We build workover rigs, and our customers want the derrickman off the racking board while pipe is moving. I need an electric racking board with its own pipe-handling arm, 20 a year, one for each rig we deliver. The elevator carries the stand. The arm only takes its top out of the rack, steers it to the well and brings it back. It should push or pull with 1,500 N in any direction at full reach and be good for a 150 kg payload. Tubing is 60.3, 73.0 and 88.9 mm. I want at least 100 stands worked with nobody up there, and 30 seconds from the farthest slot to the well. It should find a taught position again within 10 mm. A few drill collars can be racked by hand.

The board hangs on two 50 mm mast pins on one level axis across the rig, lug centres 2,045 mm apart, and our wire stays hold up the rear corners. The well centre is 400 mm in front of the pin axis. Keep the board within 4 m wide and 4.5 m deep with the arm parked, and under 2.1 tonnes. Somebody still has to go up for collars and repairs, so give him a railed place to stand: 1,500 N on the floor, 1,330 N sideways on the rail.

It lives outdoors in rain, oil and vibration, in a zone 2 gas area, so IP66. The rig gives you 400 V three-phase and 8 kW; there's no hydraulic supply up there. The drive cabinet stays on the ground and isn't part of this job. If power drops or someone hits the stop, nothing may let go of a pipe. I'd like to build it for about €70,000 without that cabinet.

---

**What the arm has to reach and resist**

The arm guides pipe; it doesn't hoist it. The governing case is 1,500 N at the gripper in any direction, which also covers 150 kg hanging. The other loads are a man on the deck and 1,330 N on the rail.

A stand can only leave a slot lengthwise, so the arm must enter each slot square. A slewing arm fixed in the middle of the rack would need about 2.8 m of reach for the well, and would cross neighbouring stands on its way into the corner slots. I let the arm travel along a central corridor, 950 mm wide between finger tips, under a raised walkway. The man then has a clear deck above the machinery.

**Slots set by the pipe and by the arm beside it**

Fingers are bent channels 100 mm wide, at 225 mm pitch, which leaves 125 mm for 88.9 mm tubing. At 175 mm pitch only 75 mm would be left. The elbow drive also needs up to 150 mm beside the arm's plane, and at 225 mm pitch the next stand's surface is 180 mm away when both stand centred in their slots.

Each bank has nine fingers with eight tie-back places at 112 mm. Eight slots a bank have powered latches, so 128 stands need nobody aloft, unless they are to be chained back. The ninth slot, only 95 mm wide, and the collar slot have hand levers. That saves actuators, and the price aim decides it.

The fingers are 6 mm S235, laser-cut and bent. With 1,500 N sideways at the tip, the weakest section is the outermost keyhole, where 39 mm of the rear wall is left: 1,500 × 908 / 94 / (39 × 6) = 62 MPa. A saddle bolts each finger round the side beam, so a bent one can be changed without cutting.

**Folding into the corridor**

A stand rises past the walkway, so the arm must draw it into the 200 mm lane between walkway and finger tips, about 375 mm from the slew axis, yet reach 1,413 mm to the deepest stand. A telescope would need at least three nested stages. I use a 700 mm upper link and a 480 mm forearm, each with a parallel stay, so the gripper stays level without a wrist motor. Reach is 70 + 700 sin 54° + 280 + 480 sin 80° + 458 = 1,847 mm. The well needs 1,683 mm from the front end of travel.

Both links are welded S355 boxes. Apart from the elbow's keyed shaft, their pins are 42CrMo4, 30 mm thick, in greased bronze bushes.

**Torque at each axis**

- Slew: 1,500 N × 1.847 m = 2.77 kN m. A 13 Nm servo through 12:1 and a 47:1 worm slewing drive gives 2.89 kN m after losses, within the drive's 3.5 kN m. The worm also locks.
- Shoulder: about 1.3 kN m with the arm drawn in, where the cylinder's lever is only 116 mm. That takes 11.2 kN of its 18 kN. A rotary drive of the elbow's size, 1 kN m, would be too weak here.
- Elbow: 1,500 N × 0.48 m = 720 Nm, plus an estimated 200 Nm of weight, against 1,000 Nm rated.
- Travel: 6 Nm × 25 / 0.036 m, less losses, gives 3.8 kN against the 1.5 kN push. Speed is 450 mm/s.

**Keeping the carriage straight**

The carriage hangs on eight track rollers inside two channels. They run on 450 HB wear strips, milled in one set-up with the rack seats after welding. The roller play can then be set once, on the bench.

With the arm forward, a side push tries to turn the carriage. Four guide rollers in two pairs, 629 mm apart, grip the rack's flanks. The front pair takes 1,500 × (1,847 + 160) / 629 = 4.8 kN. An 8 mm dowel beside each rack screw takes that load, at 95 MPa if one dowel carries it alone.

**A walkway that hangs out over nothing**

The walkway is a cantilever from a pedestal at the rear. With the arm at the well, payload on and a man at the front, I estimate 22 kN m at the pedestal's front frame. Over the 430 mm to the rear frame this becomes 51 kN. Two solid 80 × 50 mm stringers hold it down: 25.5 kN × 150 mm / 33,300 mm³ = 115 MPa.

Each side of the last bay is flame-cut in one piece from 50 mm plate, so no weld lies in its corners. The rest of the side frames is 50 × 50 × 4 mm tube. The rear decks are closed with floors into torsion boxes, which pass the moment to the 150 × 100 × 8 side beams.

**Centring three pipe sizes**

One self-locking screw actuator pushes a tongue, and links swing two jaws inward, so three acetal pads centre the pipe. They are set 2 mm short of clamping, and the elevator can draw the stand through. A 1,500 N pull puts 5.6 kN on the screw, which holds 11 kN at rest. The tongue slides on bronze keys, so a side push doesn't bend the rod.

**Making twenty a year for the price**

Castings would need patterns that twenty sets a year can't repay within €70,000. The frame is sawn hollow section and laser-cut plate, MAG-welded and painted. Bores that must line up are cut after welding. Closed tubes get a 6 mm vent, and in uprights it sits just above the foot to let water out. Pins, hubs and bushes are turned; jaws and sliding faces are milled. Motors, reducers, slewing drives, cylinder, rollers and latch actuators are bought, with the electric units chosen for zone 2.

**Cables through the moving joints**

Four motor cables and one signal trunk, 12 mm each, run through a chain with a 90 mm bend radius, 7.5 diameters. The arm's cables drop through the slewing drive's bore and have a loop at each joint. The 400 V cables bypass the control box. Latch leads run inside the side beams and fingers.

**Building and servicing it**

The milled walkway is welded to the frame, then the fingers go on. The carriage rolls in from the front with the rack lying between its guide rollers. The rack is screwed up and dowelled, and the rails' front ends are closed; the rear ones already are. Then come the head, arm, gripper, box and cables. A road tie bar between the wings lifts out for work. The links' 30 mm pins have grease nipples, and the fingers and pads unbolt.

**Check against the brief**

- Steering force: not shown yet. At full reach the slew has only 4% to spare and the elbow 9%, on assumed efficiencies and weight. The makers' figures and a weighed arm must confirm them, or those drives must grow; the welded arm is still to be load-tested.
- Payload: subject to the same elbow margin, the arm's drives carry 150 kg, but the jaws let pipe slide, so they can't lift it by friction. It has to hang on the gripper by a sling or a shoulder; the model has no eye for a sling yet. To be tested.
- Tubing sizes: met; the jaws shut to 58 mm and open to 236 mm.
- Stands: met, 128 with powered latches.
- Collars by hand: missed as drawn. Their levers lie 671 mm below the man's deck and up to 730 mm outside its edge. He needs a long hook or a railed place on the wing; the model has neither.
- Well and pins: met, with 164 mm of reach to spare; the lugs are bored 50.5 mm, on 2,045 mm centres.
- 30 seconds: to be tested. The moves add up to about 20 s at rated speeds, without acceleration or a swinging stand.
- Return within 10 mm: to be tested, once the play in the drives and pins is added up; 0.3° at the slew alone is 10 mm at full reach.
- Size: met, 3.50 × 3.94 m over trunnions, lugs and inlet.
- Mass: met by estimate, 1,850 kg against 2,100; the first board has to be weighed.
- Floor load: met; a deck rib sees 1,500 × 450 / 4 / 5,600 = 30 MPa, and the stringers' 115 MPa includes the man, against yield strengths of 355 and, for the 50 mm thick stringers, 335.
- Rail load: to be tested. One stop-button post taking it all sees 1,330 × 1,085 / 6,500 = 222 MPa at its foot, against 355. Its lead hole is in the front wall, where bending hardly strains it. In the outer wall the hole would see a nominal 1,330 × 1,050 / 4,580 = 305 MPa, which leaves little for its edge and the joint at the foot.
- 8 kW: to be tested. The four motors' ratings add up to 10 kW, so the drives are set to draw 7.5 kW together at most, and slow simultaneous moves to suit. The 24 V supply takes another 0.3 kW.
- IP66 and zone 2: to be tested on the assembled board. The bought units' certificates must also suit your gas group and temperature class, which I need from you.
- Vibration: nearly all screws go in with thread locker, but fatigue of the walkway's welds has still to be worked out.
- Loss of power: brakes and worms hold the arm, the jaw screw locks and the powered latches spring shut; to be tested.
- €70,000: not costed; quotes are needed before release. Tube and plate work, and the hand levers, serve it.

The slim side beams make the walkway soft. I estimate that its tip sinks 32 mm with the carriage at the rear and 49 mm with it at the well. There is no camber, so slots are taught as they hang. The hand rails and the top chains at the front stand 1,100 mm above the deck, as ISO 14122-3 asks; a rail at 1,075 mm would be 25 mm short, and a man could fall. Without toe boards a tool could drop on your crew, so a bent strip of 100 × 5 mm runs inside the posts on each side and in to the front post. It hangs 8 mm clear of the deck, to let the rain out.

Behind the last posts, where he steps up, the need is still missed: a man or a tool could go over the deck's end. Where your ladder brings him up has to be settled before a gate, rail and toe board can be placed there; the model has none of them.

design.py (build123d, millimetres) builds the pieces and their assembly, and ends with product, the parts list, where each made piece names the folder of its shop programs. Its other words: bodies: what moves as one, the first standing still; joins: how the copies of a body hold; joints: a tree, each at 0 in the pose drawn; stops: copies that meet at the end of a range; loops: pins that close a linkage; couples: gears, screws, belts and cables; cables: drawn only; order: each copy with the way it comes from, and how far; show: about six seconds of the product at work; stands: false if it is held, hung or bolted down; mounted: what a wall, door or bench holds; carries: the load of its use; yearly: how many are made in a year; spec: the ratings, loads, sizes and flows of such a product; drives: what moves each axis; tools: tool points with their payload; tolerances: datums, sizes and fits that matter, by piece. Part 1 of 5:

FILE: design.py
"""Electric racking board for a workover rig, with a pipe arm that travels under its walkway.

x runs along the fingers, y from the mast lugs to the rear, z up. Heights count from the top of the frame.
"""
from collections import namedtuple
from math import acos, atan2, copysign, cos, degrees, dist, hypot, pi, radians, sin, tan

from build123d import *


DECK = 936  # top of the frame above the lowest point of the gripper
SIDES = (-1, 1)
PITCH = {3: 0.5, 4: 0.7, 5: 0.8, 6: 1, 8: 1.25, 10: 1.5, 12: 1.75}
CLEAR = {3: 3.4, 4: 4.5, 5: 5.5, 6: 6.6, 8: 9, 10: 11, 12: 13.5}
LEAD = 0.5  # lead-in chamfer


def sind(angle):
    return sin(radians(angle))


def cosd(angle):
    return cos(radians(angle))


def tand(angle):
    return tan(radians(angle))


def ring(diameter, angles):
    return [(diameter / 2 * cosd(a), diameter / 2 * sind(a)) for a in angles]


def plus(*points):
    return tuple(map(sum, zip(*points)))


def hanging(length, angle):
    """End of a link that hangs `angle` forward of plumb."""
    return -length * sind(angle), -length * cosd(angle)


THREE, FOUR, SIX = (90, 210, 330), (45, 135, 225, 315), (0, 60, 120, 180, 240, 300)

# Hollow sections to EN 10210: width, height, wall, corner radius
MAIN_TUBE = (150, 100, 8, 12)
CROSS_TUBE = (100, 100, 6, 9)
BRACE_TUBE = (80, 50, 4, 6)
WALK_TUBE = (50, 50, 4, 6)
PED_TUBE = (60, 60, 5, 7.5)
STEP_TUBE = (60, 40, 4, 6)
POST_TUBE = (40, 40, 5, 7.5)
HAND_TUBE = (30, 30, 3, 4.5)
TIP_TUBE = (100, 60, 5, 7.5)
END_TUBE, RIB_TUBE, SPINE_TUBE, DUCT_TUBE = (100, 50, 5, 7.5), (30, 60, 4, 6), (50, 40, 4, 6), (70, 30, 3, 4.5)
MAIN, CROSS, WALK, PED, POST, HAND = (t[0] for t in (MAIN_TUBE, CROSS_TUBE, WALK_TUBE, PED_TUBE, POST_TUBE, HAND_TUBE))
CAP_T, VENT = 4, 6
WEEP_UP = 12  # an upright's vent lies just above its foot weld, and lets water out

# Frame
HALF, LENGTH, DEPTH = 1700, 3750, MAIN_TUBE[1]
BEAM_X, INSIDE = HALF - MAIN / 2, HALF - MAIN
PLATE_T, MAIN_LAP, CROSS_LAP = 6, 1.6, 0.5  # deck plates lie flush, on the corner radii of the tubes
LUG_X, LUG_T, LUG_R, LUG_Y, LUG_Z = 1035, 25, 75, -88, 37
LUG_CORNERS = [(108, -149), (253, -149), (253, -30)]
BOSS_D, BOSS_T, MAST_BORE = 140, 15, 50.5  # for the mast's 50 mm pins
WING_Y, WING_TIP = 955, 450
NOTCH, WING_ANGLE = (1085, 508), 35
EDGE_LENGTH = (WING_Y - CROSS / 2 - NOTCH[1]) / sind(WING_ANGLE)
NOTCH_MITRE = (90 - WING_ANGLE) / 2
BRACE_X, BRACE_HALF = NOTCH[0] + WALK / 2, BRACE_TUBE[0] / 2 / cosd(45)
BRACE_RUN = INSIDE - BRACE_X
DECK_Y, DECK_GAP, REAR_Y = 3310, 190, LENGTH - CROSS / 2
DECK_TIES = (DECK_GAP + WALK / 2 + 10, 1070)
BAY, BAY_Y = REAR_Y - DECK_Y - CROSS, (REAR_Y + DECK_Y) / 2
INNER_PANEL, OUTER_PANEL = DECK_TIES[1] - DECK_TIES[0] - WALK, INSIDE - DECK_TIES[1] - WALK / 2
INNER_PANEL_X = sum(DECK_TIES) / 2
WIRE_WAY, WIRE_D, WIRE_X, WIRE_YS = 32, 12, 370, (-135, -90, 0)  # cables go down through the deck beside the box
FLOOR_X, FLOOR_GAP = DECK_TIES[0] + WALK / 2, 100  # a floor closes each rear deck into a torsion box
TRUNNION_Y, TRUNNION_NECK, TRUNNION_HEAD = 3700, (76, 35), (130, 15)
TIE_TUBE, TIE_HALF, TIE_Y, PEG_X, LANYARD_X, LANYARD_D = WALK_TUBE, 580, 975, 510, 555, 12
PEG_D, PEG_HEAD, PEG_LENGTH, PEG_HOLE, PEG_CLIP, CLIP_WIRE = 20, (30, 5), 172, 22, 156, 4

# Fingers
FINGER_PITCH, FIRST_FINGER, LAST_FINGER, DRIVEN = 225, 3080, 1310, 8
FINGERS = [FIRST_FINGER - k * FINGER_PITCH for k in range(DRIVEN)] + [LAST_FINGER]
FINGER_W, FINGER_H, FINGER_T, FINGER_TOP = 100, 80, 6, 15
TIP_X, TIP_TOP = 505, 58
ROOT_T, SADDLE_T, SADDLE_BOLT, PINCH_X, SADDLE_THREAD = 40, 10, 28, 150, 10
SADDLE_PLAY, ROOT_PLAY, SADDLE_LEAD, SHIM = 2, 1, 2, (90, DEPTH, 3)  # room for paint and the beam's tolerance
SPIGOT_D, SPIGOT_BORE, SPIGOT_OUT, SPIGOT_HOLE, HAND_HOLE = 25, 18, 15, 26, 50
ROOT_X, TIP_BACK = INSIDE - SHIM[2] - ROOT_T / 2, TIP_X + TIP_TUBE[1] / 2
FINGER_LENGTH = ROOT_X - ROOT_T / 2 - TIP_BACK
DRAIN_D, DRAINS = 12, [s * (FINGER_LENGTH / 2 - 30) for s in SIDES]
BEAM_DRAINS = FINGERS[2::3]  # the side beams drain through the play under these saddles
STANDS, STAND_PITCH, KEYHOLE_D, KEYHOLE_W, KEYHOLE_DOWN = 8, 112, 18, 8, 32  # a keyhole at each stand takes a tie-back chain
LATCH_Y, LATCH_DOWN, LATCH_T, LATCH_REACH, LATCH_BORE, LATCH_FLAT = -18, 14, 20, 155, 12, 5
LATCH_HUB, LATCH_SET, LATCH_OPEN = (24, 47), 17, 115
LATCH_SHIFT = (TIP_TUBE[1] - LATCH_HUB[1]) / 2 - TIP_TUBE[2] - 0.3  # the hub is set against the wall that a pipe pushes it to
LATCH_Z = TIP_TOP - LATCH_DOWN
LATCH_WALL = TIP_TUBE[0] / 2 - TIP_TUBE[2] + LATCH_Y
LATCH_EYE = LATCH_WALL * sind(LATCH_OPEN) + LATCH_DOWN * cosd(LATCH_OPEN)  # thrown back, the lever lies on the edge of the post's front wall
LATCH_SCREWS, LATCH_HEAD, LATCH_PLUG = [(-20, -12), (20, -12)], 40, 12
WING_LATCHES, WING_LATCH_Y = (565, 785, 1005), WING_Y + CROSS / 2 + TIP_TUBE[0] / 2
CLIP_PIN_D, CLIP_HEAD, CLIP_GROOVE, CLIP_END = 11.9, (18, 3), (9, 1.15), 4  # groove for DIN 6799 size 9

# Pedestal and walkway. The tip sinks 32 with the carriage at the rear and 49 with it at the well; the slots are taught as they hang.
WALK_HALF, WALK_FRONT, WALK_REAR, WALK_LOW, WALK_TOP = 275, 650, 3540, 385, 715
CHORD_X, TRAY_Z = WALK_HALF - WALK / 2, WALK_LOW + WALK
CORNERS, BAY_PITCH = (WALK_FRONT + WALK / 2, WALK_REAR - WALK / 2), 595
STATIONS = [CORNERS[0] + k * BAY_PITCH for k in range(1, 5)]
ROOT_YS, ROOT_CORNER = (STATIONS[-1], CORNERS[1]), 12  # each side of the last bay takes the cantilever's moment, and is one solid frame
CLEAR_HALF, PANEL_T, TRAY_T = WALK_HALF - WALK, 5, 3
TRAY_EDGE, TRAY_WIDE, TRAY_HOLE, DUCT_YS = 37, 3125, (245, 3600), (1420, 3130)
STRINGER_W, STRINGER_Y = 80, 3105
SOCKET_XS, SOCKET_Y, SOCKET_UP, SOCKET_PLATE = (96, 134, 172, 210), 3700, 27, (160, 50, 4)
PED_YS, TALL_X, SHORT_X, KNEE, SLOPE = (DECK_Y - CROSS / 2 + PED / 2, LENGTH - PED / 2), WALK_HALF + PED / 2, 455, 240, 37.5
TALL, RUNG_Z, STEP_Z = 446, 199, 235
RAIL, RAIL_REAR = (130, 50, 10), STATIONS[-1] + WALK / 2
RAIL_Z, RAIL_LENGTH = WALK_LOW - RAIL[0] / 2, RAIL_REAR - WALK_FRONT
STRIP_W, STRIP_T = 24, 5
TRACK = RAIL[0] - 2 * (RAIL[2] + STRIP_T)
RAIL_CAP_T, BLOCK_SCREWS = 12, (-30, 30)
END_BLOCK, BUFFER = (RAIL[1] - RAIL[2] - STRIP_W, 40, 108), (24, 90, 40)
BLOCK_X, BUFFER_X = CLEAR_HALF + STRIP_W + END_BLOCK[0] / 2, CLEAR_HALF - 1 + BUFFER[0] / 2

# Railings
POST_X, POST_H, POST_PITCH, FRONT_POST_Y = 225, 1125, 940, 930
POSTS = [1370 + k * POST_PITCH for k in range(3)]
HAND_Z, CHAIN_ZS = 1800, (850, 1320, 1815)  # the rails' tops and the top chains are 1100 above the deck
TOE_T, TOE_H, TOE_GAP, TOE_BEND = 5, 100, 8, 5  # the gap under the toe boards lets the rain out
STOP_D, STOP_UP, STOP_WAY_UP = 22, 885, 35  # a stop button in the back of the far railing's two end posts
EYE_OUT, EYE_R, EYE_HOLE, EYE_T = 16, 12, 13, 4
LINK_WIRE, LINK_W = 4, 16  # DIN 763 long-link chain
POLE_Y, POLE_FOOT, POLE_TOP, STAY_TOP, POLE = 3400, 830, 1985, 1790, (32, 3)
POLE_WIRE, POLE_WAY = (-205, POLE_Y), 16
POLE_SHELF_T, CAMERA_PLATE, CAMERA_SCREW, CAMERA_TILT = 20, 70, 26, 25

# Carriage; y counts from the slew axis
SLEW_Y = 2850
BASE_Z, BASE_T, BASE_HALF, BASE_FRONT, BASE_WAIST = 235, 20, 222, -520, -110
BASE_TOP, SIDE_H = BASE_Z + BASE_T, 123
AXLES, GUIDES = (-469, -191), (-469, 160)
# Track rollers KRE47: tread, width, stud, its length; then the eccentric collar that sets the play: diameter, length, throw
# The tracks and the rack's seat are milled in one set-up of the welded walkway, so the collars are set once, on the bench.
ROLLER, COLLAR, ROLLER_PLAY = (47, 24, 20, 40), (24, 18, 1), 0.2
ROLLER_ZS = (RAIL_Z - (TRACK - ROLLER[0]) / 2, RAIL_Z + (TRACK - ROLLER[0]) / 2 - ROLLER_PLAY)
OVERRUN, RUNOUT = BUFFER[2] + ROLLER[0] / 2, 12  # the controller keeps RUNOUT short of the buffers, which brings it to the middle of the first slot
TRAVEL = (WALK_FRONT + OVERRUN - AXLES[0] - SLEW_Y, RAIL_REAR - OVERRUN - AXLES[1] - SLEW_Y)
MODULE, TEETH, BACKLASH, RACK_TEETH, RACK_W, RACK_H = 3, 24, 0.3, 294, 50, 30
TOOTH, PINION_R = pi * MODULE, MODULE * TEETH / 2
RACK_LENGTH, RACK_Y, SEAT_T = RACK_TEETH * TOOTH, SLEW_Y - 228 * TOOTH, 15
SEAT_Z = TRAY_Z - SPINE_TUBE[1] - SEAT_T
PITCH_Z = SEAT_Z - RACK_H + MODULE
RACK_PITCH, RACK_SCREW_X, RACK_SINK, SEAT_END_HOLE = 31 * TOOTH, 14, (18, 7), 80  # each screw is sunk in the middle of a tooth, beside the pinion's path
RACK_SCREWS = [SLEW_Y + k * RACK_PITCH for k in range(-7, 3)]
SEAT_HOLES = [SEAT_END_HOLE + k * RACK_PITCH for k in range(len(RACK_SCREWS) // 2)]
SEAT_LENGTH = round(SEAT_HOLES[-1] + SEAT_END_HOLE)
RACK_DOWEL, DOWEL_BEHIND = (8, 24), 2 * TOOTH  # a dowel behind each screw takes the guide rollers' side load
GUIDE_X, GUIDE_Z, GUIDE_W, GUIDE_BACK, GUIDE_WAY = (RACK_W + ROLLER[0] + ROLLER_PLAY) / 2, SEAT_Z - RACK_H - 2, 150, 46, 46  # the guide rollers run on the rack's flanks
PINION_Y, PINION_Z, PINION_W, PINION_HUB = -370, PITCH_Z - PINION_R, 28, 44
MOUNT_X, MOUNT_T, MOUNT_W, MOUNT_SCREWS, MOUNT_SINK = 48, 20, 130, (-52, -18, 18, 52), (15, 9)
GUARD_X, GUARD_Z, GUARD_H, GUARD_T, GUARD_LEG, GUARD_LIP, GUARD_SCREWS = -44, 301, 90, 2, 90, 16, (-10, 30)
MAST_X, MAST_Y, MAST_W, MAST_T, MAST_FRONT, MAST_STEP = 55, -150, 70, 8, -278, 595
SENSOR_ZS, SENSOR_REACH = (402, 424), 28
FLAG_T, FLAG_H, FLAG_TAIL, SLOW_ZONE, FINAL_LIMIT = 8, 42, 25, 60, 3  # from the end of the controller's range
CHAIN_X, CHAIN_W, CHAIN_H, CHAIN_R, CHAIN_PITCH, CHAIN_LINKS = -85, 100, 50, 90, 65, 26  # the radius is 7.5 diameters of its cables
CHAIN_START, CHAIN_LOW = 1420, TRAY_Z + TRAY_T + CHAIN_H / 2
CHAIN_HIGH = CHAIN_LOW + 2 * CHAIN_R
CHAIN_FEET, CHAIN_LUGS = [(CHAIN_X + x, CHAIN_START - 15) for x in (-32, -4)], (-18, 18)
TRUNK_D, LANES = 12, [14 * k for k in range(-2, 3)]  # four motor cables and the signal trunk, side by side
CLAMP, CLAMP_Y, CLAMP_ZS, CLAMP_SCREWS = (96, 20, 18), -226, (400, 560), (-41, 41)
PLATE_HOLE, PLATE_SLOT = (-110, -265), (24, 80)
JUNCTION, JUNCTION_AT, JUNCTION_SCREWS = (52, 410, 110), (-160, 135), (-170, 170)

# Servo motors and reducers
Servo = namedtuple("Servo", "frame length body spigot bolt_circle screw shaft key plug torque rpm")
TRAVEL_SERVO = Servo(110, 285, 100, 95, 115, 8, 19, 6, 200, 6, 3000)
SLEW_SERVO = Servo(140, 290, 135, 130, 165, 10, 24, 8, 60, 13, 3000)
ELBOW_SERVO = Servo(80, 310, 78, 70, 90, 6, 16, 5, 45, 3.5, 5000)
SERVO_FLANGE, SERVO_SHAFT, SOCKET_D, SOCKET_H = 12, 40, 26, 22
FRAME, GEAR_SPIGOT, GEAR_PCD, GEAR_BACK, GEAR_INPUT = 110, 80, 100, 82, 90
GEAR_SHAFT, GEAR_SHOULDER, GEAR_END = 25, 26, 72
KEY, KEY_HUB = (8, 7, 40), 3.3  # DIN 6885 A
PLANET_LENGTH, PLANET_FLANGE, PLANET_SPIGOT, PLANET_SHAFT, PLANET_BOLTS = 130, (128, 76), 55, 20, [(s * 54, t * 28) for s in SIDES for t in SIDES]
TRAVEL_RATIO, SLEW_STAGE, SLEW_WORM, ELBOW_STAGE, ELBOW_WORM = 25, 12, 47, 12, 62

# Slewing drive and shoulder head
SLEW_D, SLEW_RING, SLEW_PCD, SLEW_PILOT, SLEW_BORE, RING_PILOT = 260, 230, 200, 100, 80, 140
SLEW_LOW, RING_Z, WORM_X, WORM_Z, WORM_FACE, WORM_FLANGE = 150, 112, 132, 165, 338, 12  # worm
FLANGE_D, FLANGE_T, FLANGE_BORE, FLANGE_SCREWS = 240, 20, 70, (60, 90, 120, 240, 270, 300)
CHEEK_TOP, CHEEK_T, FORK = RING_Z - FLANGE_T, 12, 104
FORK_OUT = FORK / 2 + CHEEK_T
SLEW_AHEAD, SLEW_SWING = 90, 100  # the swing each way ends on the stop; the controller keeps 3 degrees short of it
SLEW = (SLEW_AHEAD - SLEW_SWING, SLEW_AHEAD + SLEW_SWING)
SLEW_STOP_R, SLEW_STOP_T, SLEW_STOP_ANGLE = 152, 20, -70
SLEW_STOP_ROOT, SLEW_STOP_TIP, SLEW_STOP_LOW = 120, 40, CHEEK_TOP + 3

# Arm, in its own plane: x toward the tail, and height
SHOULDER, UPPER_STEP, CYLINDER_AT = (-70, 17), (110, -79), (118, -98)
UPPER, UPPER_ANGLE, UPPER_SWING = 700, 31, (-20, 54)  # lower end
CARRY, FORE, FORE_ANGLE, FORE_SWING = (-280, 183), 480, -30, (-34, 80)
LOWER_STEP = (110, -45)
CARRIER = plus(SHOULDER, hanging(UPPER, UPPER_ANGLE))
ELBOW = plus(CARRIER, CARRY)
WRIST = plus(ELBOW, hanging(FORE, FORE_ANGLE))
LUG = (190, -610)  # the cylinder's pin on the upper link
LUG_AT = plus(SHOULDER, (LUG[0] * cosd(UPPER_ANGLE) + LUG[1] * sind(UPPER_ANGLE), LUG[1] * cosd(UPPER_ANGLE) - LUG[0] * sind(UPPER_ANGLE)))
CYLINDER_ANGLE = degrees(atan2(CYLINDER_AT[0] - LUG_AT[0], CYLINDER_AT[1] - LUG_AT[1]))
CYLINDER_D, CYLINDER_NOSE, CYLINDER_TAIL, ROD_D, TRUNNION_D, TRUNNION_DEEP = 76, 409, 42, 32, 20, 22
CYLINDER_MOTOR, CYLINDER_MOTOR_AT, CYLINDER_GEARS, CYLINDER_PLUG = (96, 300), (35, -101), (75, 50), (45, -120)  # the motor lies along its far side
LINK, LINK_T, WEB_T, STAY_W, STAY_T, STAY_WEB_T = 100, 10, 8, 64, 8, 4
UPPER_T = 15  # where the upper link's box is open, its sides alone take the twist of a side load
LINK_GAP, UPPER_GAP = LINK - 2 * LINK_T, LINK - 2 * UPPER_T
UPPER_WEB, UPPER_BEND = [(-30, 17), (-70, -85), (-36, -590)], 120
UPPER_BACK = (6, -150, -640)
STAY_WEB, STAY_BEND = [(-27, -22), (-40, -100), (-22, -650)], 100
PIN, PIN_PLAY, PIN_HEAD, PIN_PCD = 30, 0.1, (60, 6), 45  # pressing the bushes in takes up half of the play
NIPPLE, GREASE_HOLE = (8, 1, 10), 4  # thread, pitch and depth; cross hole
HUB_D, BUSH_D, BUSH_GRIP, BUSH_LENGTH, BUSH_FLANGE, EYE, END_PLAY = 52, 36, 0.08, 25, (46, 1.5), 31, 1
WRIST_W = LINK_GAP - 4
SPACERS, SPACER_D, SPACER_TURNS = [(-195, 205), (-300, 252), (35, -75)], 30, (30, -90, -90)  # the first carries a cable clamp
ARM_CLAMP, ARM_LANE, GRIPPER_CABLE_D, UPPER_CLAMP_YS, FORE_CLAMP_YS = (44, 20, 18), 12, 8, (-165, -615), (-170, -320)
CHEEK_HOLE, CHEEK_HOLE_D = (5, 17), 36
STAY_SPACER, STAY_SPACER_UP = 24, 130
ELBOW_D, ELBOW_HUB, ELBOW_KEY, ELBOW_JOURNAL, ELBOW_BEARING = 40, 64, (12, 8, 90), 25, (52, 23)  # bearing BS2-2205-2RS
CAP_D, CAP_PCD, CAP_SPIGOT, CAP_FLANGE, CAP_FLOAT = 96, 80, 62, 18, 2  # the worm drive locates the shaft, and the bearing floats
DRIVE_FLANGE, DRIVE_PCD, DRIVE_SCREWS, DRIVE_PILOT, DRIVE_HIGH = (200, 14), 180, (0, 45, 90, 135, 180), 70, 74
# The elbow drive stays within 150 of the arm's plane, and so passes the stands in the next slot
DRIVE_WORM, DRIVE_FACE, DRIVE_RING, DRIVE_RING_PCD, DISC_T, DISC_SINK = (85, 43), 115, 130, 100, 12, 22.4

# Gripper, from the middle of the pipe
GRIP = plus(WRIST, (-458, -60))
JAW_H, GRIP_GAP, GRIP_T, GRIP_HOLE, LINK_BORE = 60, 60.4, 10, 10.2, 12
JAW_PIVOT, JAW_EAR, JAW_NOSE, JAW_BORE = (95, 52), (112, 100), (-60, 86), 20
NOSE_ROLLER, NOSE_SLOT = (30, 43.6), (17, 44)  # diameter and height; depth behind the pin and height
# The pads slope 47 degrees on 60.3 tubing and 37 on 88.9; they and the noses shut clear of a second stand that touches the first.
PAD, PAD_CHAMFER, PAD_SEAT, PAD_SLANT, PAD_SCREWS, PAD_SINK = (24, 56, 12), 4, (-28, 60), 33, (-16, 16), (10, 7)
TONGUE_X, YOKE_X, YOKE_H, YOKE_PIN, JAW_STROKE = 58, 172, 55, (292, 100), (-13, 14)  # shut on 58 mm, and open to 236 between the noses
SLIDE_KEY, SLIDE_X, SLIDE_SEAT, SLIDE_GROOVE, SLIDE_PLAY = (14, 14, 80), 122, 6.5, 5, 0.1  # the yoke rides on two keys in the plates' grooves, and its raw faces touch nothing
JAW_ROD_D, ROD_SOCKET, ROD_PIN, ROD_PIN_X = 20, (20.5, 25), (8, 40), YOKE_X - 13
SIDE_LINK, SIDE_LINK_W = YOKE_PIN[0] - JAW_EAR[0], 24
BACK_X, BACK_T, BACK_W, BACK_BOLT = 315, 30, 144, 38
WRIST_SCREWS, WRIST_DOWELS, WRIST_FLANGE = [(s * 56, t * 16) for s in SIDES for t in SIDES], [(s * 16, 0) for s in SIDES], (144, 76, 12)
JAW_DRIVE_X, JAW_DRIVE_W, JAW_MOTOR_Z, JAW_DRIVE_SCREWS = (195, 275, BACK_X), 50, 71, [(x, s * 15) for x in (284, 304) for s in SIDES]
SENSOR_BLOCK, SENSOR_X = (30, 25, 20), 85

# Electrical box
BOX, BOX_AT, BOX_T, SKIRT = (354, 360, 174), (-672, 3568), 2, 14
RIM_T, GASKET_T, GASKET_STOP, FLOOR_SEAL = 15, 6, (12, 6.4, 4), (10, 6.7, 1)  # rings: outside, bore, thickness; the stops squeeze the gasket by a third
LID = (BOX[0] + 4 * BOX_T, BOX[1] + 4 * BOX_T, SKIRT)
BOX_POST, BOX_SCREWS = 20, [(s * 130, y) for s in SIDES for y in (-140, 55)]
BOX_INSIDE = [size - 2 * BOX_T for size in BOX[:2]]
BOX_OPENING = [size - 2 * BOX_POST for size in BOX_INSIDE]
LID_SCREWS = [(s * (BOX_INSIDE[0] - BOX_POST) / 2, t * (BOX_INSIDE[1] - BOX_POST) / 2) for s in (-1, 0, 1) for t in (-1, 0, 1) if s or t]
BOX_CORNERS = [spot for spot in LID_SCREWS if all(spot)]
CHASSIS, GLAND_D, GLAND_HOLE, GLAND_Z, GLAND_YS = (300, 310, 5), 25, 25.5, 110, (-135, -90, -45, 0, 55)
INLET, INLET_AT, INLET_SCREWS, EARTH_BOSS = (86, 36), (50, 90), [(s * 51.5, t * 16) for s in SIDES for t in SIDES], (12, 12)  # size 16B
CAMERA_D, STOP_LEAD_D, STOP_LEADS, LEAD_D, LEAD_RING = 9, 5, ring(7, (90, 270)), 4, ring(11.5, range(0, 360, 45))  # cables
DIN_Y, DIN_LENGTH, DIN_SCREWS = 92, 280, (-130, 130)  # 35 mm rail to EN 60715
BOARD, BOARD_HOLES, BOARDS, STANDOFF = (100, 80, 1.6), [(s * 45, t * 35) for s in SIDES for t in SIDES], [(-75, -85), (35, -85)], 10
SOCKETS, BOARD_INLET = [(x, s * 33) for s in SIDES for x in (-27, -9, 9, 27)], (-43, 0)


# ---- Sketches and features that many pieces share

def wrapped(circles):
    """Outline drawn anticlockwise round circles (x, y, r); r is 0 at a corner and negative in a hollow."""
    runs = []
    for (ax, ay, ar), (bx, by, br) in zip(circles, circles[1:] + circles[:1]):
        out = atan2(by - ay, bx - ax) - acos((ar - br) / hypot(bx - ax, by - ay))
        runs.append((Vector(ax + ar * cos(out), ay + ar * sin(out)), Vector(bx + br * cos(out), by + br * sin(out))))
    edges = []
    for (start, end), (after, _) in zip(runs, runs[1:] + runs[:1]):
        edges.append(Edge.make_line(start, end))
        if (after - end).length > 1e-6:
            edges.append(Edge.make_tangent_arc(end, end - start, after))
    return Face(Wire(edges))


def rounded(corners):
    """Outline through corners (x, y) or (x, y, radius), anticlockwise."""
    circles = []
    for before, corner, after in zip(corners[-1:] + corners, corners, corners[1:] + corners[:1]):
        here, radius = Vector(corner[:2]), corner[2] if len(corner) > 2 else 0
        back, on_ = (Vector(before[:2]) - here).normalized(), (Vector(after[:2]) - here).normalized()
        centre = here + (back + on_).normalized() * radius / sind(back.get_angle(on_) / 2) if radius else here
        circles.append((centre.X, centre.Y, radius if on_.cross(back).Z > 0 else -radius))
    return wrapped(circles)


def oblong(width, height, radius=0):
    return rounded([(s * width / 2, t * height / 2, radius) for s, t in ((-1, -1), (1, -1), (1, 1), (-1, 1))])


def bent(path, thickness, radius):
    """Section of a strip whose middle follows `path`, with that inside radius at each bend."""
    points = [Vector(p) for p in path]
    ways = [(b - a).normalized() for a, b in zip(points, points[1:])]
    flanks = []
    for side in (-1, 1):
        outs = [Vector(-w.Y, w.X) * side for w in ways]
        flank = [(*tuple(points[0] + outs[0] * thickness / 2)[:2],)]
        for point, a, b, u, v in zip(points[1:], outs, outs[1:], ways, ways[1:]):
            inside = u.cross(v).Z * side > 0
            flank.append((*tuple(point + (a + b) / (1 + a.dot(b)) * thickness / 2)[:2], radius + (0 if inside else thickness)))
        flanks.append(flank + [tuple(points[-1] + outs[-1] * thickness / 2)[:2]])
    return rounded(flanks[0] + flanks[1][::-1])


def half_section(points):
    """Half section of a turned piece, from (diameter, z) points."""
    return Face(Wire.make_polygon([(d / 2, 0, z) for d, z in points]))


def sleeve_section(outside, bore, length, lead=LEAD):
    """A ring from z = 0 up, with all four edges chamfered."""
    return [(bore + 2 * lead, 0), (outside - 2 * lead, 0), (outside, lead), (outside, length - lead),
            (outside - 2 * lead, length), (bore + 2 * lead, length), (bore, length - lead), (bore, lead)]


def hexagon(flats):
    return Face(Wire.make_polygon(ring(flats / cosd(30), SIX)))


def on(point, way=(0, 0, 1), across=None):
    """A place on a face whose outward normal is `way`."""
    return Plane(point, x_dir=across, z_dir=way).location


def level(spots, z, up=1):
    return [on((x, y, z), (0, 0, up)) for x, y in spots]


def stub(places, diameter, length, mode=Mode.ADD):
    """Cylinders that stand out from the places."""
    with Locations(places):
        Cylinder(diameter / 2, length, align=(Align.CENTER, Align.CENTER, Align.MIN), mode=mode)


def block(xs, ys, zs, mode=Mode.ADD):
    with Locations((sum(xs) / 2, sum(ys) / 2, sum(zs) / 2)):
        Box(xs[1] - xs[0], ys[1] - ys[0], zs[1] - zs[0], mode=mode)


def drill(places, diameter, depth):
    """Holes that go in from the places."""
    with Locations(places):
        Cylinder(diameter / 2, depth, align=(Align.CENTER, Align.CENTER, Align.MAX), mode=Mode.SUBTRACT)


def pierce(spots, diameter):
    """Holes along z, right through."""
    with Locations(spots):
        Hole(diameter / 2)


def blind(places, diameter, depth):
    """Drilled holes that end in the drill's point."""
    drill(places, diameter, depth)
    with Locations([place * Pos(0, 0, -depth) for place in places]):
        Cone(0, diameter / 2, diameter / 2 / tand(59), align=(Align.CENTER, Align.CENTER, Align.MAX), mode=Mode.SUBTRACT)


def tap(places, size, depth):
    """Blind metric threads, drilled three pitches deeper."""
    blind(places, round(size - PITCH[size] + 0.01, 1), depth + 3 * PITCH[size])
    drill(places, size, depth)


def key_seat(place, key, depth):
    """Pocket for a DIN 6885 A key that lies along the place's x."""
    extrude(place * wrapped([(s * (key[2] - key[0]) / 2, 0, key[0] / 2) for s in SIDES]), -depth, mode=Mode.SUBTRACT)


def plate(outline, thickness):
    extrude(outline, thickness / 2, both=True)


def tube(section, length, start=0, end=0):
    """A hollow section along x from 0, its ends mitred in the xy plane."""
    width, height, wall, radius = section
    hollow = Face(oblong(width, height, radius).outer_wire(), [oblong(width - 2 * wall, height - 2 * wall, radius - wall).outer_wire()])
    extrude(Plane.YZ.offset(-width) * hollow, length + 2 * width, dir=(1, 0, 0))
    split(bisect_by=Plane((0, 0, 0), z_dir=(cosd(start), -sind(start), 0)), keep=Keep.TOP)
    split(bisect_by=Plane((length, 0, 0), z_dir=(cosd(end), -sind(end), 0)), keep=Keep.BOTTOM)


def member(section, length, start=0, end=0, vent_at=None):
    """A frame member, with a vent through one wall for welding, in its middle or at `vent_at`."""
    with BuildPart() as piece:
        tube(section, length, start, end)
        drill([on((vent_at or length / 2, section[0] / 2, 0), (0, 1, 0))], VENT, section[2] + 1)
    return piece.part


def flat_bar(length, width):
    """Solid, as deep as the walkway's tubes."""
    with BuildPart() as piece:
        Box(length, width, WALK, align=(Align.MIN, Align.CENTER, Align.CENTER))
    return piece.part


def washer(outside, bore, thickness):
    with BuildPart() as piece:
        stub([Pos()], outside, thickness)
        pierce([(0, 0)], bore)
    return piece.part


def cap(section):
    """A plate that closes a tube's end."""
    with BuildPart() as piece:
        plate(oblong(section[0], section[1], section[3]), CAP_T)
    return piece.part


def panel(width, length, thickness):
    with BuildPart() as piece:
        plate(oblong(width, length, 3), thickness)
    return piece.part


# ---- Frame

def make_side_beam():
    """Each latch lead is passed on from hand hole to hand hole, before the saddles cover them."""
    with BuildPart() as piece:
        tube(MAIN_TUBE, LENGTH - CAP_T - MAIN / 2, start=45)
        drill([on((y - MAIN / 2, MAIN / 2, 0), (0, 1, 0)) for y in FINGERS], SPIGOT_HOLE, MAIN / 4)
        drill([on((y - MAIN / 2, -MAIN / 2, 0), (0, -1, 0)) for y in FINGERS[:DRIVEN]], HAND_HOLE, MAIN / 4)
        drill([on((BAY_Y - MAIN / 2, MAIN / 2, 0), (0, 1, 0))], WIRE_WAY, MAIN / 4)
        pierce([(y - MAIN / 2, 0) for y in BEAM_DRAINS], DRAIN_D)  # through both walls, as either can be the floor
    return piece.part


def make_side_cap():
    return cap(MAIN_TUBE)


def make_front_beam():
    with BuildPart() as piece:
        tube(MAIN_TUBE, BEAM_X - LUG_X, start=-45)
    return piece.part


def make_mast_lug():
    with BuildPart() as piece:
        plate(wrapped([(0, 0, LUG_R), *[(x, y, 0) for x, y in LUG_CORNERS]]), LUG_T)
        pierce([(0, 0)], MAST_BORE)
    return piece.part


def make_lug_boss():
    with BuildPart() as piece:
        with BuildSketch():
            Circle(BOSS_D / 2)
            Circle(MAST_BORE / 2, mode=Mode.SUBTRACT)
        extrude(amount=BOSS_T / 2, both=True)
    return piece.part


def make_wing_beam():
    with BuildPart() as piece:
        tube(CROSS_TUBE, INSIDE - WING_TIP)
        pierce([(PEG_X - WING_TIP, TIE_Y - WING_Y)], PEG_HOLE)
    return piece.part


def make_beam_cap():
    return cap(CROSS_TUBE)


def make_wing_stringer():
    return member(WALK_TUBE, NOTCH[1] - MAIN, end=-NOTCH_MITRE)


def make_wing_edge():
    with BuildPart() as piece:
        tube(WALK_TUBE, EDGE_LENGTH, NOTCH_MITRE, 90 - WING_ANGLE)
    return piece.part


def make_wing_brace():
    return member(BRACE_TUBE, BRACE_RUN / cosd(45), 45, 45)


def make_wing_plate():
    top, outer = WING_Y - CROSS / 2 + CROSS_LAP, INSIDE + MAIN_LAP
    tip = NOTCH[0] - EDGE_LENGTH * cosd(WING_ANGLE) + WALK / 2 / sind(WING_ANGLE)
    with BuildPart() as piece:
        plate(rounded([(outer, top, 3), (tip - CROSS_LAP / tand(WING_ANGLE), top, 3), (BRACE_X, NOTCH[1] + WALK / 2 * tand(NOTCH_MITRE)),
                       (BRACE_X, MAIN + 2 * BRACE_HALF, 3), (outer, MAIN + 2 * BRACE_HALF + outer - BRACE_X, 3)]), PLATE_T)
    return piece.part


def make_corner_plate():
    front, outer = MAIN - MAIN_LAP, INSIDE + MAIN_LAP
    with BuildPart() as piece:
        plate(rounded([(BRACE_X - MAIN_LAP, front, 3), (outer, front, 3), (outer, MAIN + outer - BRACE_X, 3)]), PLATE_T)
    return piece.part


def make_rear_beam():
    return member(CROSS_TUBE, 2 * INSIDE)


def make_deck_beam():
    return member(CROSS_TUBE, INSIDE - DECK_GAP)


def make_deck_tie():
    return member(WALK_TUBE, BAY)


def make_deck_end():
    return member(END_TUBE, BAY)


def make_deck_floor():
    """Ends short of the side beam, where the latch leads come up."""
    length = INSIDE - FLOOR_GAP - FLOOR_X
    with BuildPart() as piece:
        plate(Pos(length / 2, 0) * oblong(length, BAY + 2 * CROSS_LAP, 3), PLATE_T)
        pierce([(WIRE_X - FLOOR_X, BOX_AT[1] + y - BAY_Y) for y in WIRE_YS], WIRE_WAY)
    return piece.part


def make_outer_deck():
    return panel(OUTER_PANEL + MAIN_LAP, BAY + 2 * CROSS_LAP, PLATE_T)


def make_inner_deck():
    with BuildPart() as piece:
        plate(oblong(INNER_PANEL, BAY + 2 * CROSS_LAP, 3), PLATE_T)
        pierce([(WIRE_X - INNER_PANEL_X, BOX_AT[1] + y - BAY_Y) for y in WIRE_YS], WIRE_WAY)
        pierce([(-BOX_AT[0] - x - INNER_PANEL_X, BOX_AT[1] + y - BAY_Y) for x, y in BOX_SCREWS], 6)
    return piece.part


TRUNNION = [(0, 0), (TRUNNION_NECK[0], 0), TRUNNION_NECK, (TRUNNION_HEAD[0] - 4, TRUNNION_NECK[1]), (TRUNNION_HEAD[0], TRUNNION_NECK[1] + 2),
            (TRUNNION_HEAD[0], TRUNNION_NECK[1] + TRUNNION_HEAD[1] - 2), (TRUNNION_HEAD[0] - 4, TRUNNION_NECK[1] + TRUNNION_HEAD[1]), (0, TRUNNION_NECK[1] + TRUNNION_HEAD[1])]


def make_stay_trunnion():
    """Takes the eye of the wire stay from the mast."""
    with BuildPart() as piece:
        revolve(half_section(TRUNNION), Axis.Z)
    return piece.part


def make_tie_bar():
    """Ties the wings together on the road, and is lifted out for work once its two pegs are drawn."""
    with BuildPart() as piece:
        tube(TIE_TUBE, 2 * TIE_HALF)
        pierce([(TIE_HALF + s * PEG_X, 0) for s in SIDES], PEG_HOLE)
        drill([on((TIE_HALF + s * LANYARD_X, WALK / 2, 0), (0, 1, 0)) for s in SIDES], LANYARD_D, WALK)
    return piece.part


PEG = [(0, -PEG_LENGTH), (PEG_D - 6, -PEG_LENGTH), (PEG_D, 6 - PEG_LENGTH), (PEG_D, 0), (PEG_HEAD[0], 0), (PEG_HEAD[0], PEG_HEAD[1] - 1), (PEG_HEAD[0] - 2, PEG_HEAD[1]), (0, PEG_HEAD[1])]


def make_tie_peg():
    with BuildPart() as piece:
        revolve(half_section(PEG), Axis.Z)
        drill([on((PEG_D / 2, 0, -PEG_CLIP), (1, 0, 0))], CLIP_WIRE + 0.5, PEG_D)
    return piece.part


def make_tie_clip():
    """Spring cotter; its straight leg lies on x."""
    with BuildPart() as piece:
        with BuildLine() as wire:
            FilletPolyline((-24, 0), (44, 0), (44, 22), (27, 22), (14, 5.8), (0, 13.9), (-14, 5.8), (-24, 15), radius=CLIP_WIRE)
        with BuildSketch(Plane.YZ.offset(-24)):
            Circle(CLIP_WIRE / 2)
        sweep(path=wire.line)
    return piece.part


# ---- Fingers and latches

FINGER_HALF, FINGER_FLOOR, FINGER_BEND = (FINGER_W - FINGER_T) / 2, FINGER_T / 2 - FINGER_H, 8
FINGER_PATH = [(-FINGER_HALF, 0), (-FINGER_HALF, FINGER_FLOOR), (FINGER_HALF, FINGER_FLOOR), (FINGER_HALF, 0)]
KEYHOLES = [(k - (STANDS - 1) / 2) * STAND_PITCH for k in range(STANDS)]


def make_finger():
    """An open channel along z; the rear wall has the keyholes."""
    with BuildPart() as piece:
        plate(bent(FINGER_PATH, FINGER_T, FINGER_BEND), FINGER_LENGTH)
        drill([on((FINGER_W / 2, -KEYHOLE_DOWN, z), (1, 0, 0)) for z in KEYHOLES], KEYHOLE_D, FINGER_T)
        with Locations([(FINGER_HALF, -KEYHOLE_DOWN / 2, z) for z in KEYHOLES]):
            Box(FINGER_T, KEYHOLE_DOWN, KEYHOLE_W, mode=Mode.SUBTRACT)
        drill([on((0, -FINGER_H, z), (0, -1, 0)) for z in DRAINS], DRAIN_D, FINGER_T)
    return piece.part


def make_finger_root():
    with BuildPart() as piece:
        block((-ROOT_T / 2, ROOT_T / 2), (-FINGER_W / 2, FINGER_W / 2), (ROOT_PLAY - SADDLE_PLAY - DEPTH / 2, DEPTH / 2))
        pierce([(0, s * SADDLE_BOLT) for s in SIDES], CLEAR[SADDLE_THREAD])
        drill([on((ROOT_T / 2, 0, 0), (1, 0, 0))], SPIGOT_D, ROOT_T)
    return piece.part


SPIGOT = sleeve_section(SPIGOT_D - 0.1, SPIGOT_BORE, ROOT_T + SPIGOT_OUT, 1)


def make_root_spigot():
    """Locates the finger along the side beam, and shields the latch lead."""
    with BuildPart() as piece:
        revolve(half_section(SPIGOT), Axis.Z)
    return piece.part


def make_root_shim():
    """Hangs on the spigot; the thickness is chosen at fitting, to fill the room between root and beam."""
    with BuildPart() as piece:
        extrude(oblong(*SHIM[:2], 5), SHIM[2])
        pierce([(0, 0)], SPIGOT_D + 0.3)
    return piece.part


SADDLE_LEG, SADDLE_BACK = (DEPTH + SADDLE_T) / 2, HALF - ROOT_X + SADDLE_T / 2
SADDLE_PATH = [(-ROOT_T / 2, -SADDLE_LEG - SADDLE_PLAY), (SADDLE_BACK, -SADDLE_LEG - SADDLE_PLAY), (SADDLE_BACK, SADDLE_LEG), (-ROOT_T / 2, SADDLE_LEG)]
SADDLE_UNDER = -DEPTH / 2 - SADDLE_PLAY - SADDLE_T


def make_saddle():
    """Slides on freely. Two bolts draw its legs on to the finger root, and a pinch bolt locks it to the side beam from below."""
    with BuildPart() as piece:
        plate(bent(SADDLE_PATH, SADDLE_T, MAIN_TUBE[3]), FINGER_W)
        chamfer(piece.edges().filter_by(Axis.Z).group_by(Axis.X)[0].sort_by(Axis.Y)[1:3], SADDLE_LEAD)
        drill([on((PINCH_X, SADDLE_UNDER, 0), (0, -1, 0))], SADDLE_THREAD, SADDLE_T)
        drill([on((0, SADDLE_UNDER, s * SADDLE_BOLT), (0, -1, 0)) for s in SIDES], CLEAR[SADDLE_THREAD], SADDLE_T)
        drill([on((0, DEPTH / 2 + SADDLE_T, s * SADDLE_BOLT), (0, 1, 0)) for s in SIDES], SADDLE_THREAD, SADDLE_T)
    return piece.part


def make_latch_post():
    with BuildPart() as piece:
        tube(TIP_TUBE, DEPTH + TIP_TOP)
        pierce([(DEPTH + LATCH_Z, LATCH_Y)], LATCH_BORE)
        pierce([(DEPTH + LATCH_Z + up, LATCH_Y + y) for y, up in LATCH_SCREWS], 5)
    return piece.part


def make_latch():
    """Lies on the post's rear wall when shut. Opened by hand, it falls back well past upright and stays there."""
    with BuildPart() as piece:
        plate(wrapped([(0, 0, LATCH_EYE), (52, LATCH_DOWN - 8, -8), (LATCH_REACH - 6, LATCH_DOWN + 6, 6), (60, LATCH_WALL, 0), (42, LATCH_WALL, 0), (28, LATCH_EYE, 0)]), LATCH_T)
        pierce([(0, 0)], LATCH_HUB[0])
    return piece.part


LATCH_SLEEVE = sleeve_section(LATCH_HUB[0] - 0.1, LATCH_BORE, LATCH_HUB[1])


def make_latch_hub():
    """Takes a pipe's push on the lever straight into the post's wall."""
    with BuildPart() as piece:
        revolve(half_section(LATCH_SLEEVE), Axis.Z)
        drill([on((0, LATCH_HUB[0] / 2, LATCH_HUB[1] / 2 + LATCH_SET), (0, 1, 0))], 6, LATCH_HUB[0] / 2)
    return piece.part


def clip_pin_section(grip):
    end = grip + CLIP_GROOVE[1] + CLIP_END
    return [(0, -CLIP_HEAD[1]), (CLIP_HEAD[0], -CLIP_HEAD[1]), (CLIP_HEAD[0], 0), (CLIP_PIN_D, 0), (CLIP_PIN_D, grip), (CLIP_GROOVE[0], grip),
            (CLIP_GROOVE[0], end - CLIP_END), (CLIP_PIN_D, end - CLIP_END), (CLIP_PIN_D, end - 1), (CLIP_PIN_D - 2, end), (0, end)]


LATCH_GRIP, LINK_GRIP = TIP_TUBE[1] + 2, JAW_H + 2 * GRIP_T + 1


def make_latch_pin():
    with BuildPart() as piece:
        revolve(half_section(clip_pin_section(LATCH_GRIP)), Axis.Z)
    return piece.part


def make_latch_gear_head():
    with BuildPart() as piece:
        extrude(rounded([(-30, -20, 5), (30, -20, 5), (30, 36), (-30, 36)]), -LATCH_HEAD)
        stub([on((0, -20, -LATCH_HEAD / 2), (0, -1, 0))], 10, LATCH_PLUG)
        pierce(LATCH_SCREWS, CLEAR[5])
        drill(level([(0, 0)], 0), LATCH_BORE, 30)
    return piece.part


def make_latch_motor():
    with BuildPart() as piece:
        extrude(Pos(0, 59, -85) * oblong(50, 46, 4), 48)
        extrude(Pos(0, 53, -37) * oblong(40, 34, 4), 20)
    return piece.part


def make_latch_shaft():
    with BuildPart() as piece:
        stub([Pos(0, 0, -29.9)], CLIP_PIN_D, 90)
        block((-6, 6), (LATCH_FLAT, 6), (8, 52), Mode.SUBTRACT)
    return piece.part


# ---- Pedestal and walkway

def make_tall_post():
    return member(PED_TUBE, TALL, vent_at=WEEP_UP)


def make_pedestal_cap():
    return cap(PED_TUBE)


def make_short_post():
    return member(PED_TUBE, KNEE, end=-SLOPE / 2, vent_at=WEEP_UP)


def make_sloping_brace():
    with BuildPart() as piece:
        tube(PED_TUBE, (SHORT_X - TALL_X - PED / 2) / sind(SLOPE), SLOPE / 2, SLOPE - 90)
    return piece.part


def make_pedestal_rung():
    return member(PED_TUBE, SHORT_X - TALL_X - PED)


def make_pedestal_tie():
    return member(PED_TUBE, 2 * WALK_HALF)


def make_step_bar():
    return member(STEP_TUBE, PED_YS[1] - PED_YS[0] - PED)


def make_chord():
    return member(WALK_TUBE, ROOT_YS[0] - CORNERS[0] - WALK)


def make_root_frame():
    """Posts and chords are cut as one, so that no weld lies in its corners."""
    length, height = ROOT_YS[1] - ROOT_YS[0] + WALK, WALK_TOP - WALK_LOW
    with BuildPart() as piece:
        with BuildSketch():
            Rectangle(length, height)
            RectangleRounded(length - 2 * WALK, height - 2 * WALK, ROOT_CORNER, mode=Mode.SUBTRACT)
        extrude(amount=WALK / 2, both=True)
    return piece.part


def make_root_tie():
    return flat_bar(CLEAR_HALF - STRINGER_W - WALK / 2, WALK)


def make_corner_post():
    return member(WALK_TUBE, WALK_TOP - WALK_LOW - CAP_T, vent_at=WEEP_UP)


def make_walkway_cap():
    return cap(WALK_TUBE)


def make_walkway_post():
    return member(WALK_TUBE, WALK_TOP - WALK - TRAY_Z, vent_at=WEEP_UP)


def make_walkway_tie():
    return member(WALK_TUBE, 2 * CLEAR_HALF)


def make_deck_rib():
    """Shallow, for the cable chain to pass under."""
    return member(RIB_TUBE, 2 * CLEAR_HALF)


def make_half_tie():
    return member(WALK_TUBE, CLEAR_HALF - WALK / 2)


def make_centre_beam():
    return member(SPINE_TUBE, WALK_REAR - WALK_FRONT - 2 * CAP_T)


def make_tail_stringer():
    """Holds the walkway down to the rear pedestal frame. It is seamed along the root frame's chord, so its bending passes through no weld."""
    return flat_bar(LENGTH - PED - STRINGER_Y, STRINGER_W)


FRONT_PANEL, REAR_PANEL = (CORNERS[0] + WALK / 2, ROOT_YS[0] - RIB_TUBE[1] / 2), (ROOT_YS[0] + RIB_TUBE[1] / 2, CORNERS[1] - WALK / 2)


def make_front_panel():
    return panel(2 * CLEAR_HALF, FRONT_PANEL[1] - FRONT_PANEL[0], PANEL_T)


def make_rear_panel():
    with BuildPart() as piece:
        plate(oblong(2 * CLEAR_HALF, REAR_PANEL[1] - REAR_PANEL[0], 3), PANEL_T)
        pierce([(POLE_WIRE[0], POLE_WIRE[1] - sum(REAR_PANEL) / 2)], POLE_WAY)
    return piece.part


def make_cable_tray():
    front, edge, notch = STATIONS[0] - WALK / 2, WALK_HALF - 1, WALK + 2
    with BuildPart() as piece:
        with BuildSketch():
            add(rounded([(-edge, front), (TRAY_EDGE, front, 5), (TRAY_EDGE, TRAY_WIDE, 20), (edge, TRAY_WIDE, 5), (edge, LENGTH, 5), (-edge, LENGTH, 5)]))
            with Locations([(-CHORD_X, y) for y in STATIONS[:-1]]):
                Rectangle(notch, notch, mode=Mode.SUBTRACT)
            with Locations([(-CHORD_X, ROOT_YS[0] + ROOT_CORNER / 2)] + [(s * CHORD_X, ROOT_YS[1] - ROOT_CORNER / 2) for s in SIDES]):
                Rectangle(notch, notch + ROOT_CORNER, mode=Mode.SUBTRACT)
        extrude(amount=TRAY_T)
        pierce([TRAY_HOLE], WIRE_WAY)
        pierce(CHAIN_FEET, CLEAR[6])
    return piece.part


def make_cable_duct():
    """Shields the cables from the carriage on their way to the chain's fixed end."""
    with BuildPart() as piece:
        tube(DUCT_TUBE, DUCT_YS[1] - DUCT_YS[0])
    return piece.part


SOCKET_X = sum(SOCKET_XS) / len(SOCKET_XS)


def make_socket_plate():
    width, height, thickness = SOCKET_PLATE
    with BuildPart() as piece:
        extrude(rounded([(-width / 2, 0), (width / 2, 0), (width / 2, height, 8), (-width / 2, height, 8)]), thickness)
        pierce([(x - SOCKET_X, SOCKET_UP) for x in SOCKET_XS], GLAND_HOLE)
    return piece.part


def make_rail():
    depth, flange, wall = RAIL
    with BuildPart() as piece:
        with BuildSketch(Plane.YZ):
            Rectangle(depth, flange, align=(Align.CENTER, Align.MIN))
            with Locations((0, wall)):
                Rectangle(depth - 2 * wall, flange, align=(Align.CENTER, Align.MIN), mode=Mode.SUBTRACT)
        extrude(amount=RAIL_LENGTH)
    return piece.part


def make_track_strip():
    """Its running face is on top."""
    with BuildPart() as piece:
        extrude(oblong(RAIL_LENGTH, STRIP_W), STRIP_T)
    return piece.part


def make_rail_cap():
    """x points away from the corridor."""
    with BuildPart() as piece:
        plate(oblong(RAIL[1], RAIL[0] - 2, 3), RAIL_CAP_T)
        pierce([(BLOCK_X - CHORD_X, z) for z in BLOCK_SCREWS], CLEAR[10])
        pierce([(BUFFER_X - CHORD_X, 0)], 8)
    return piece.part


def make_end_block():
    """Welded into the rail's end beside the rollers' path; it takes the cap's bolts, which a blow on the buffer only stretches."""
    with BuildPart() as piece:
        extrude(oblong(END_BLOCK[0], END_BLOCK[2]), -END_BLOCK[1])
        tap(level([(0, z) for z in BLOCK_SCREWS], 0), 10, 22)
    return piece.part

def make_rail_buffer():
    with BuildPart() as piece:
        extrude(oblong(*BUFFER[:2], 2), BUFFER[2])
        stub([Pos(0, 0, -10)], 8, 10)
    return piece.part


SEAT_DOWELS = [(x + DOWEL_BEHIND, RACK_SCREW_X) for x in SEAT_HOLES]


def make_rack_seat():
    """Its face for the rack is on top."""
    with BuildPart() as piece:
        block((0, SEAT_LENGTH), (-RACK_W / 2, RACK_W / 2), (-SEAT_T, 0))
        pierce([(x, RACK_SCREW_X) for x in SEAT_HOLES], 8)
        pierce(SEAT_DOWELS, RACK_DOWEL[0])
    return piece.part


RACK_HOLES = [(y - RACK_Y, RACK_SCREW_X) for y in RACK_SCREWS]
RACK_DOWELS = [(x + DOWEL_BEHIND, y) for x, y in RACK_HOLES]


def make_rack():
    """Teeth up, pitch line on the x axis."""
    wide, deep = TOOTH / 4 + BACKLASH / 4, 1.25 * MODULE
    gap = [(-wide - MODULE * tand(20), MODULE), (-wide + deep * tand(20), -deep), (wide - deep * tand(20), -deep), (wide + MODULE * tand(20), MODULE)]
    flanks = [((k + 0.5) * TOOTH + x, z) for k in range(RACK_TEETH) for x, z in gap]
    with BuildPart() as piece:
        with BuildSketch(Plane.XZ):
            Polygon((0, MODULE - RACK_H), (RACK_LENGTH, MODULE - RACK_H), (RACK_LENGTH, MODULE), *flanks[::-1], (0, MODULE), align=None)
        extrude(amount=RACK_W / 2, both=True)
        with Locations(level(RACK_HOLES, MODULE - RACK_SINK[1])):
            CounterSinkHole(CLEAR[8] / 2, RACK_SINK[0] / 2, RACK_H, 90)
        drill(level(RACK_HOLES, MODULE), *RACK_SINK)
        pierce(RACK_DOWELS, RACK_DOWEL[0])
    return piece.part


def make_limit_flag():
    """The long upper band slows the carriage, and the short lower one is the final limit. x counts inward from the end of the controller's range."""
    with BuildPart() as piece:
        plate(rounded([(-FLAG_TAIL, -FLAG_H / 2), (-FINAL_LIMIT, -FLAG_H / 2), (-FINAL_LIMIT, 2, 3), (SLOW_ZONE, 2), (SLOW_ZONE, FLAG_H / 2), (-FLAG_TAIL, FLAG_H / 2)]), FLAG_T)
    return piece.part


# ---- Railings and camera pole

def make_railing_post():
    return member(POST_TUBE, POST_H - CAP_T, vent_at=WEEP_UP)


def make_stop_post():
    """A railing post that carries a stop button, whose lead runs down inside it and out through the front wall, which a push on the rail hardly strains."""
    with BuildPart() as piece:
        tube(POST_TUBE, POST_H - CAP_T)
        drill([on((STOP_UP, 0, POST / 2))], STOP_D, POST / 4)
        drill([on((STOP_WAY_UP, 0, -POST / 2), (0, 0, -1))], POLE_WAY, POST / 4)
    return piece.part


def make_post_cap():
    return cap(POST_TUBE)


def make_hand_rail():
    return member(HAND_TUBE, POST_PITCH - POST)


TOE_X, TOE_FRONT = POST_X - (POST + TOE_T) / 2, FRONT_POST_Y + (POST + TOE_T) / 2
TOE_PATH = [(TOE_X, POSTS[-1] + POST / 2), (TOE_X, POSTS[0] - POST / 2), (28, TOE_FRONT), (5, TOE_FRONT)]


def make_toe_board():
    """Runs inside the posts and in to the back of the front post, where it stops short of the vent."""
    with BuildPart() as piece:
        plate(bent(TOE_PATH, TOE_T, TOE_BEND), TOE_H)
    return piece.part


def make_chain_eye():
    with BuildPart() as piece:
        plate(wrapped([(0, -EYE_R, 0), (EYE_OUT, 0, EYE_R), (0, EYE_R, 0)]), EYE_T)
        pierce([(EYE_OUT, 0)], EYE_HOLE)
    return piece.part


SIDE_SPAN = POST_PITCH - POST - 2 * EYE_OUT
BOW_FROM, BOW_TO = (POST / 2 + EYE_OUT, FRONT_POST_Y), (POST_X, POSTS[0] - POST / 2 - EYE_OUT)


def guard_chain(span, links):
    """Links along x between two eyes `span` apart."""
    start = EYE_HOLE / 2 - 1.1
    pitch = (span - 2 * start) / links
    with BuildPart() as link:
        with BuildSketch():
            SlotOverall(pitch + 2 * LINK_WIRE, LINK_W)
            SlotOverall(pitch - 0.2, LINK_W - 2 * LINK_WIRE, mode=Mode.SUBTRACT)
        extrude(amount=LINK_WIRE / 2, both=True)
    with BuildPart() as piece:
        with Locations([Pos(start + (k + 0.5) * pitch) * Rot(90 * (1 - k % 2), 0, 0) for k in range(links)]):
            add(link.part)
    return piece.part


def make_side_chain():
    return guard_chain(SIDE_SPAN, 27)


def make_bow_chain():
    return guard_chain(dist(BOW_FROM, BOW_TO), 13)


def make_pole_shelf():
    with BuildPart() as piece:
        plate(rounded([(-POST / 2, 0), (POST / 2, 0), *[(s * 30, POLE_Y - POSTS[-1] + 15, 15) for s in (1, -1)]]), POLE_SHELF_T)
        pierce([(0, POLE_Y - POSTS[-1] - POST / 2)], WIRE_D)
    return piece.part
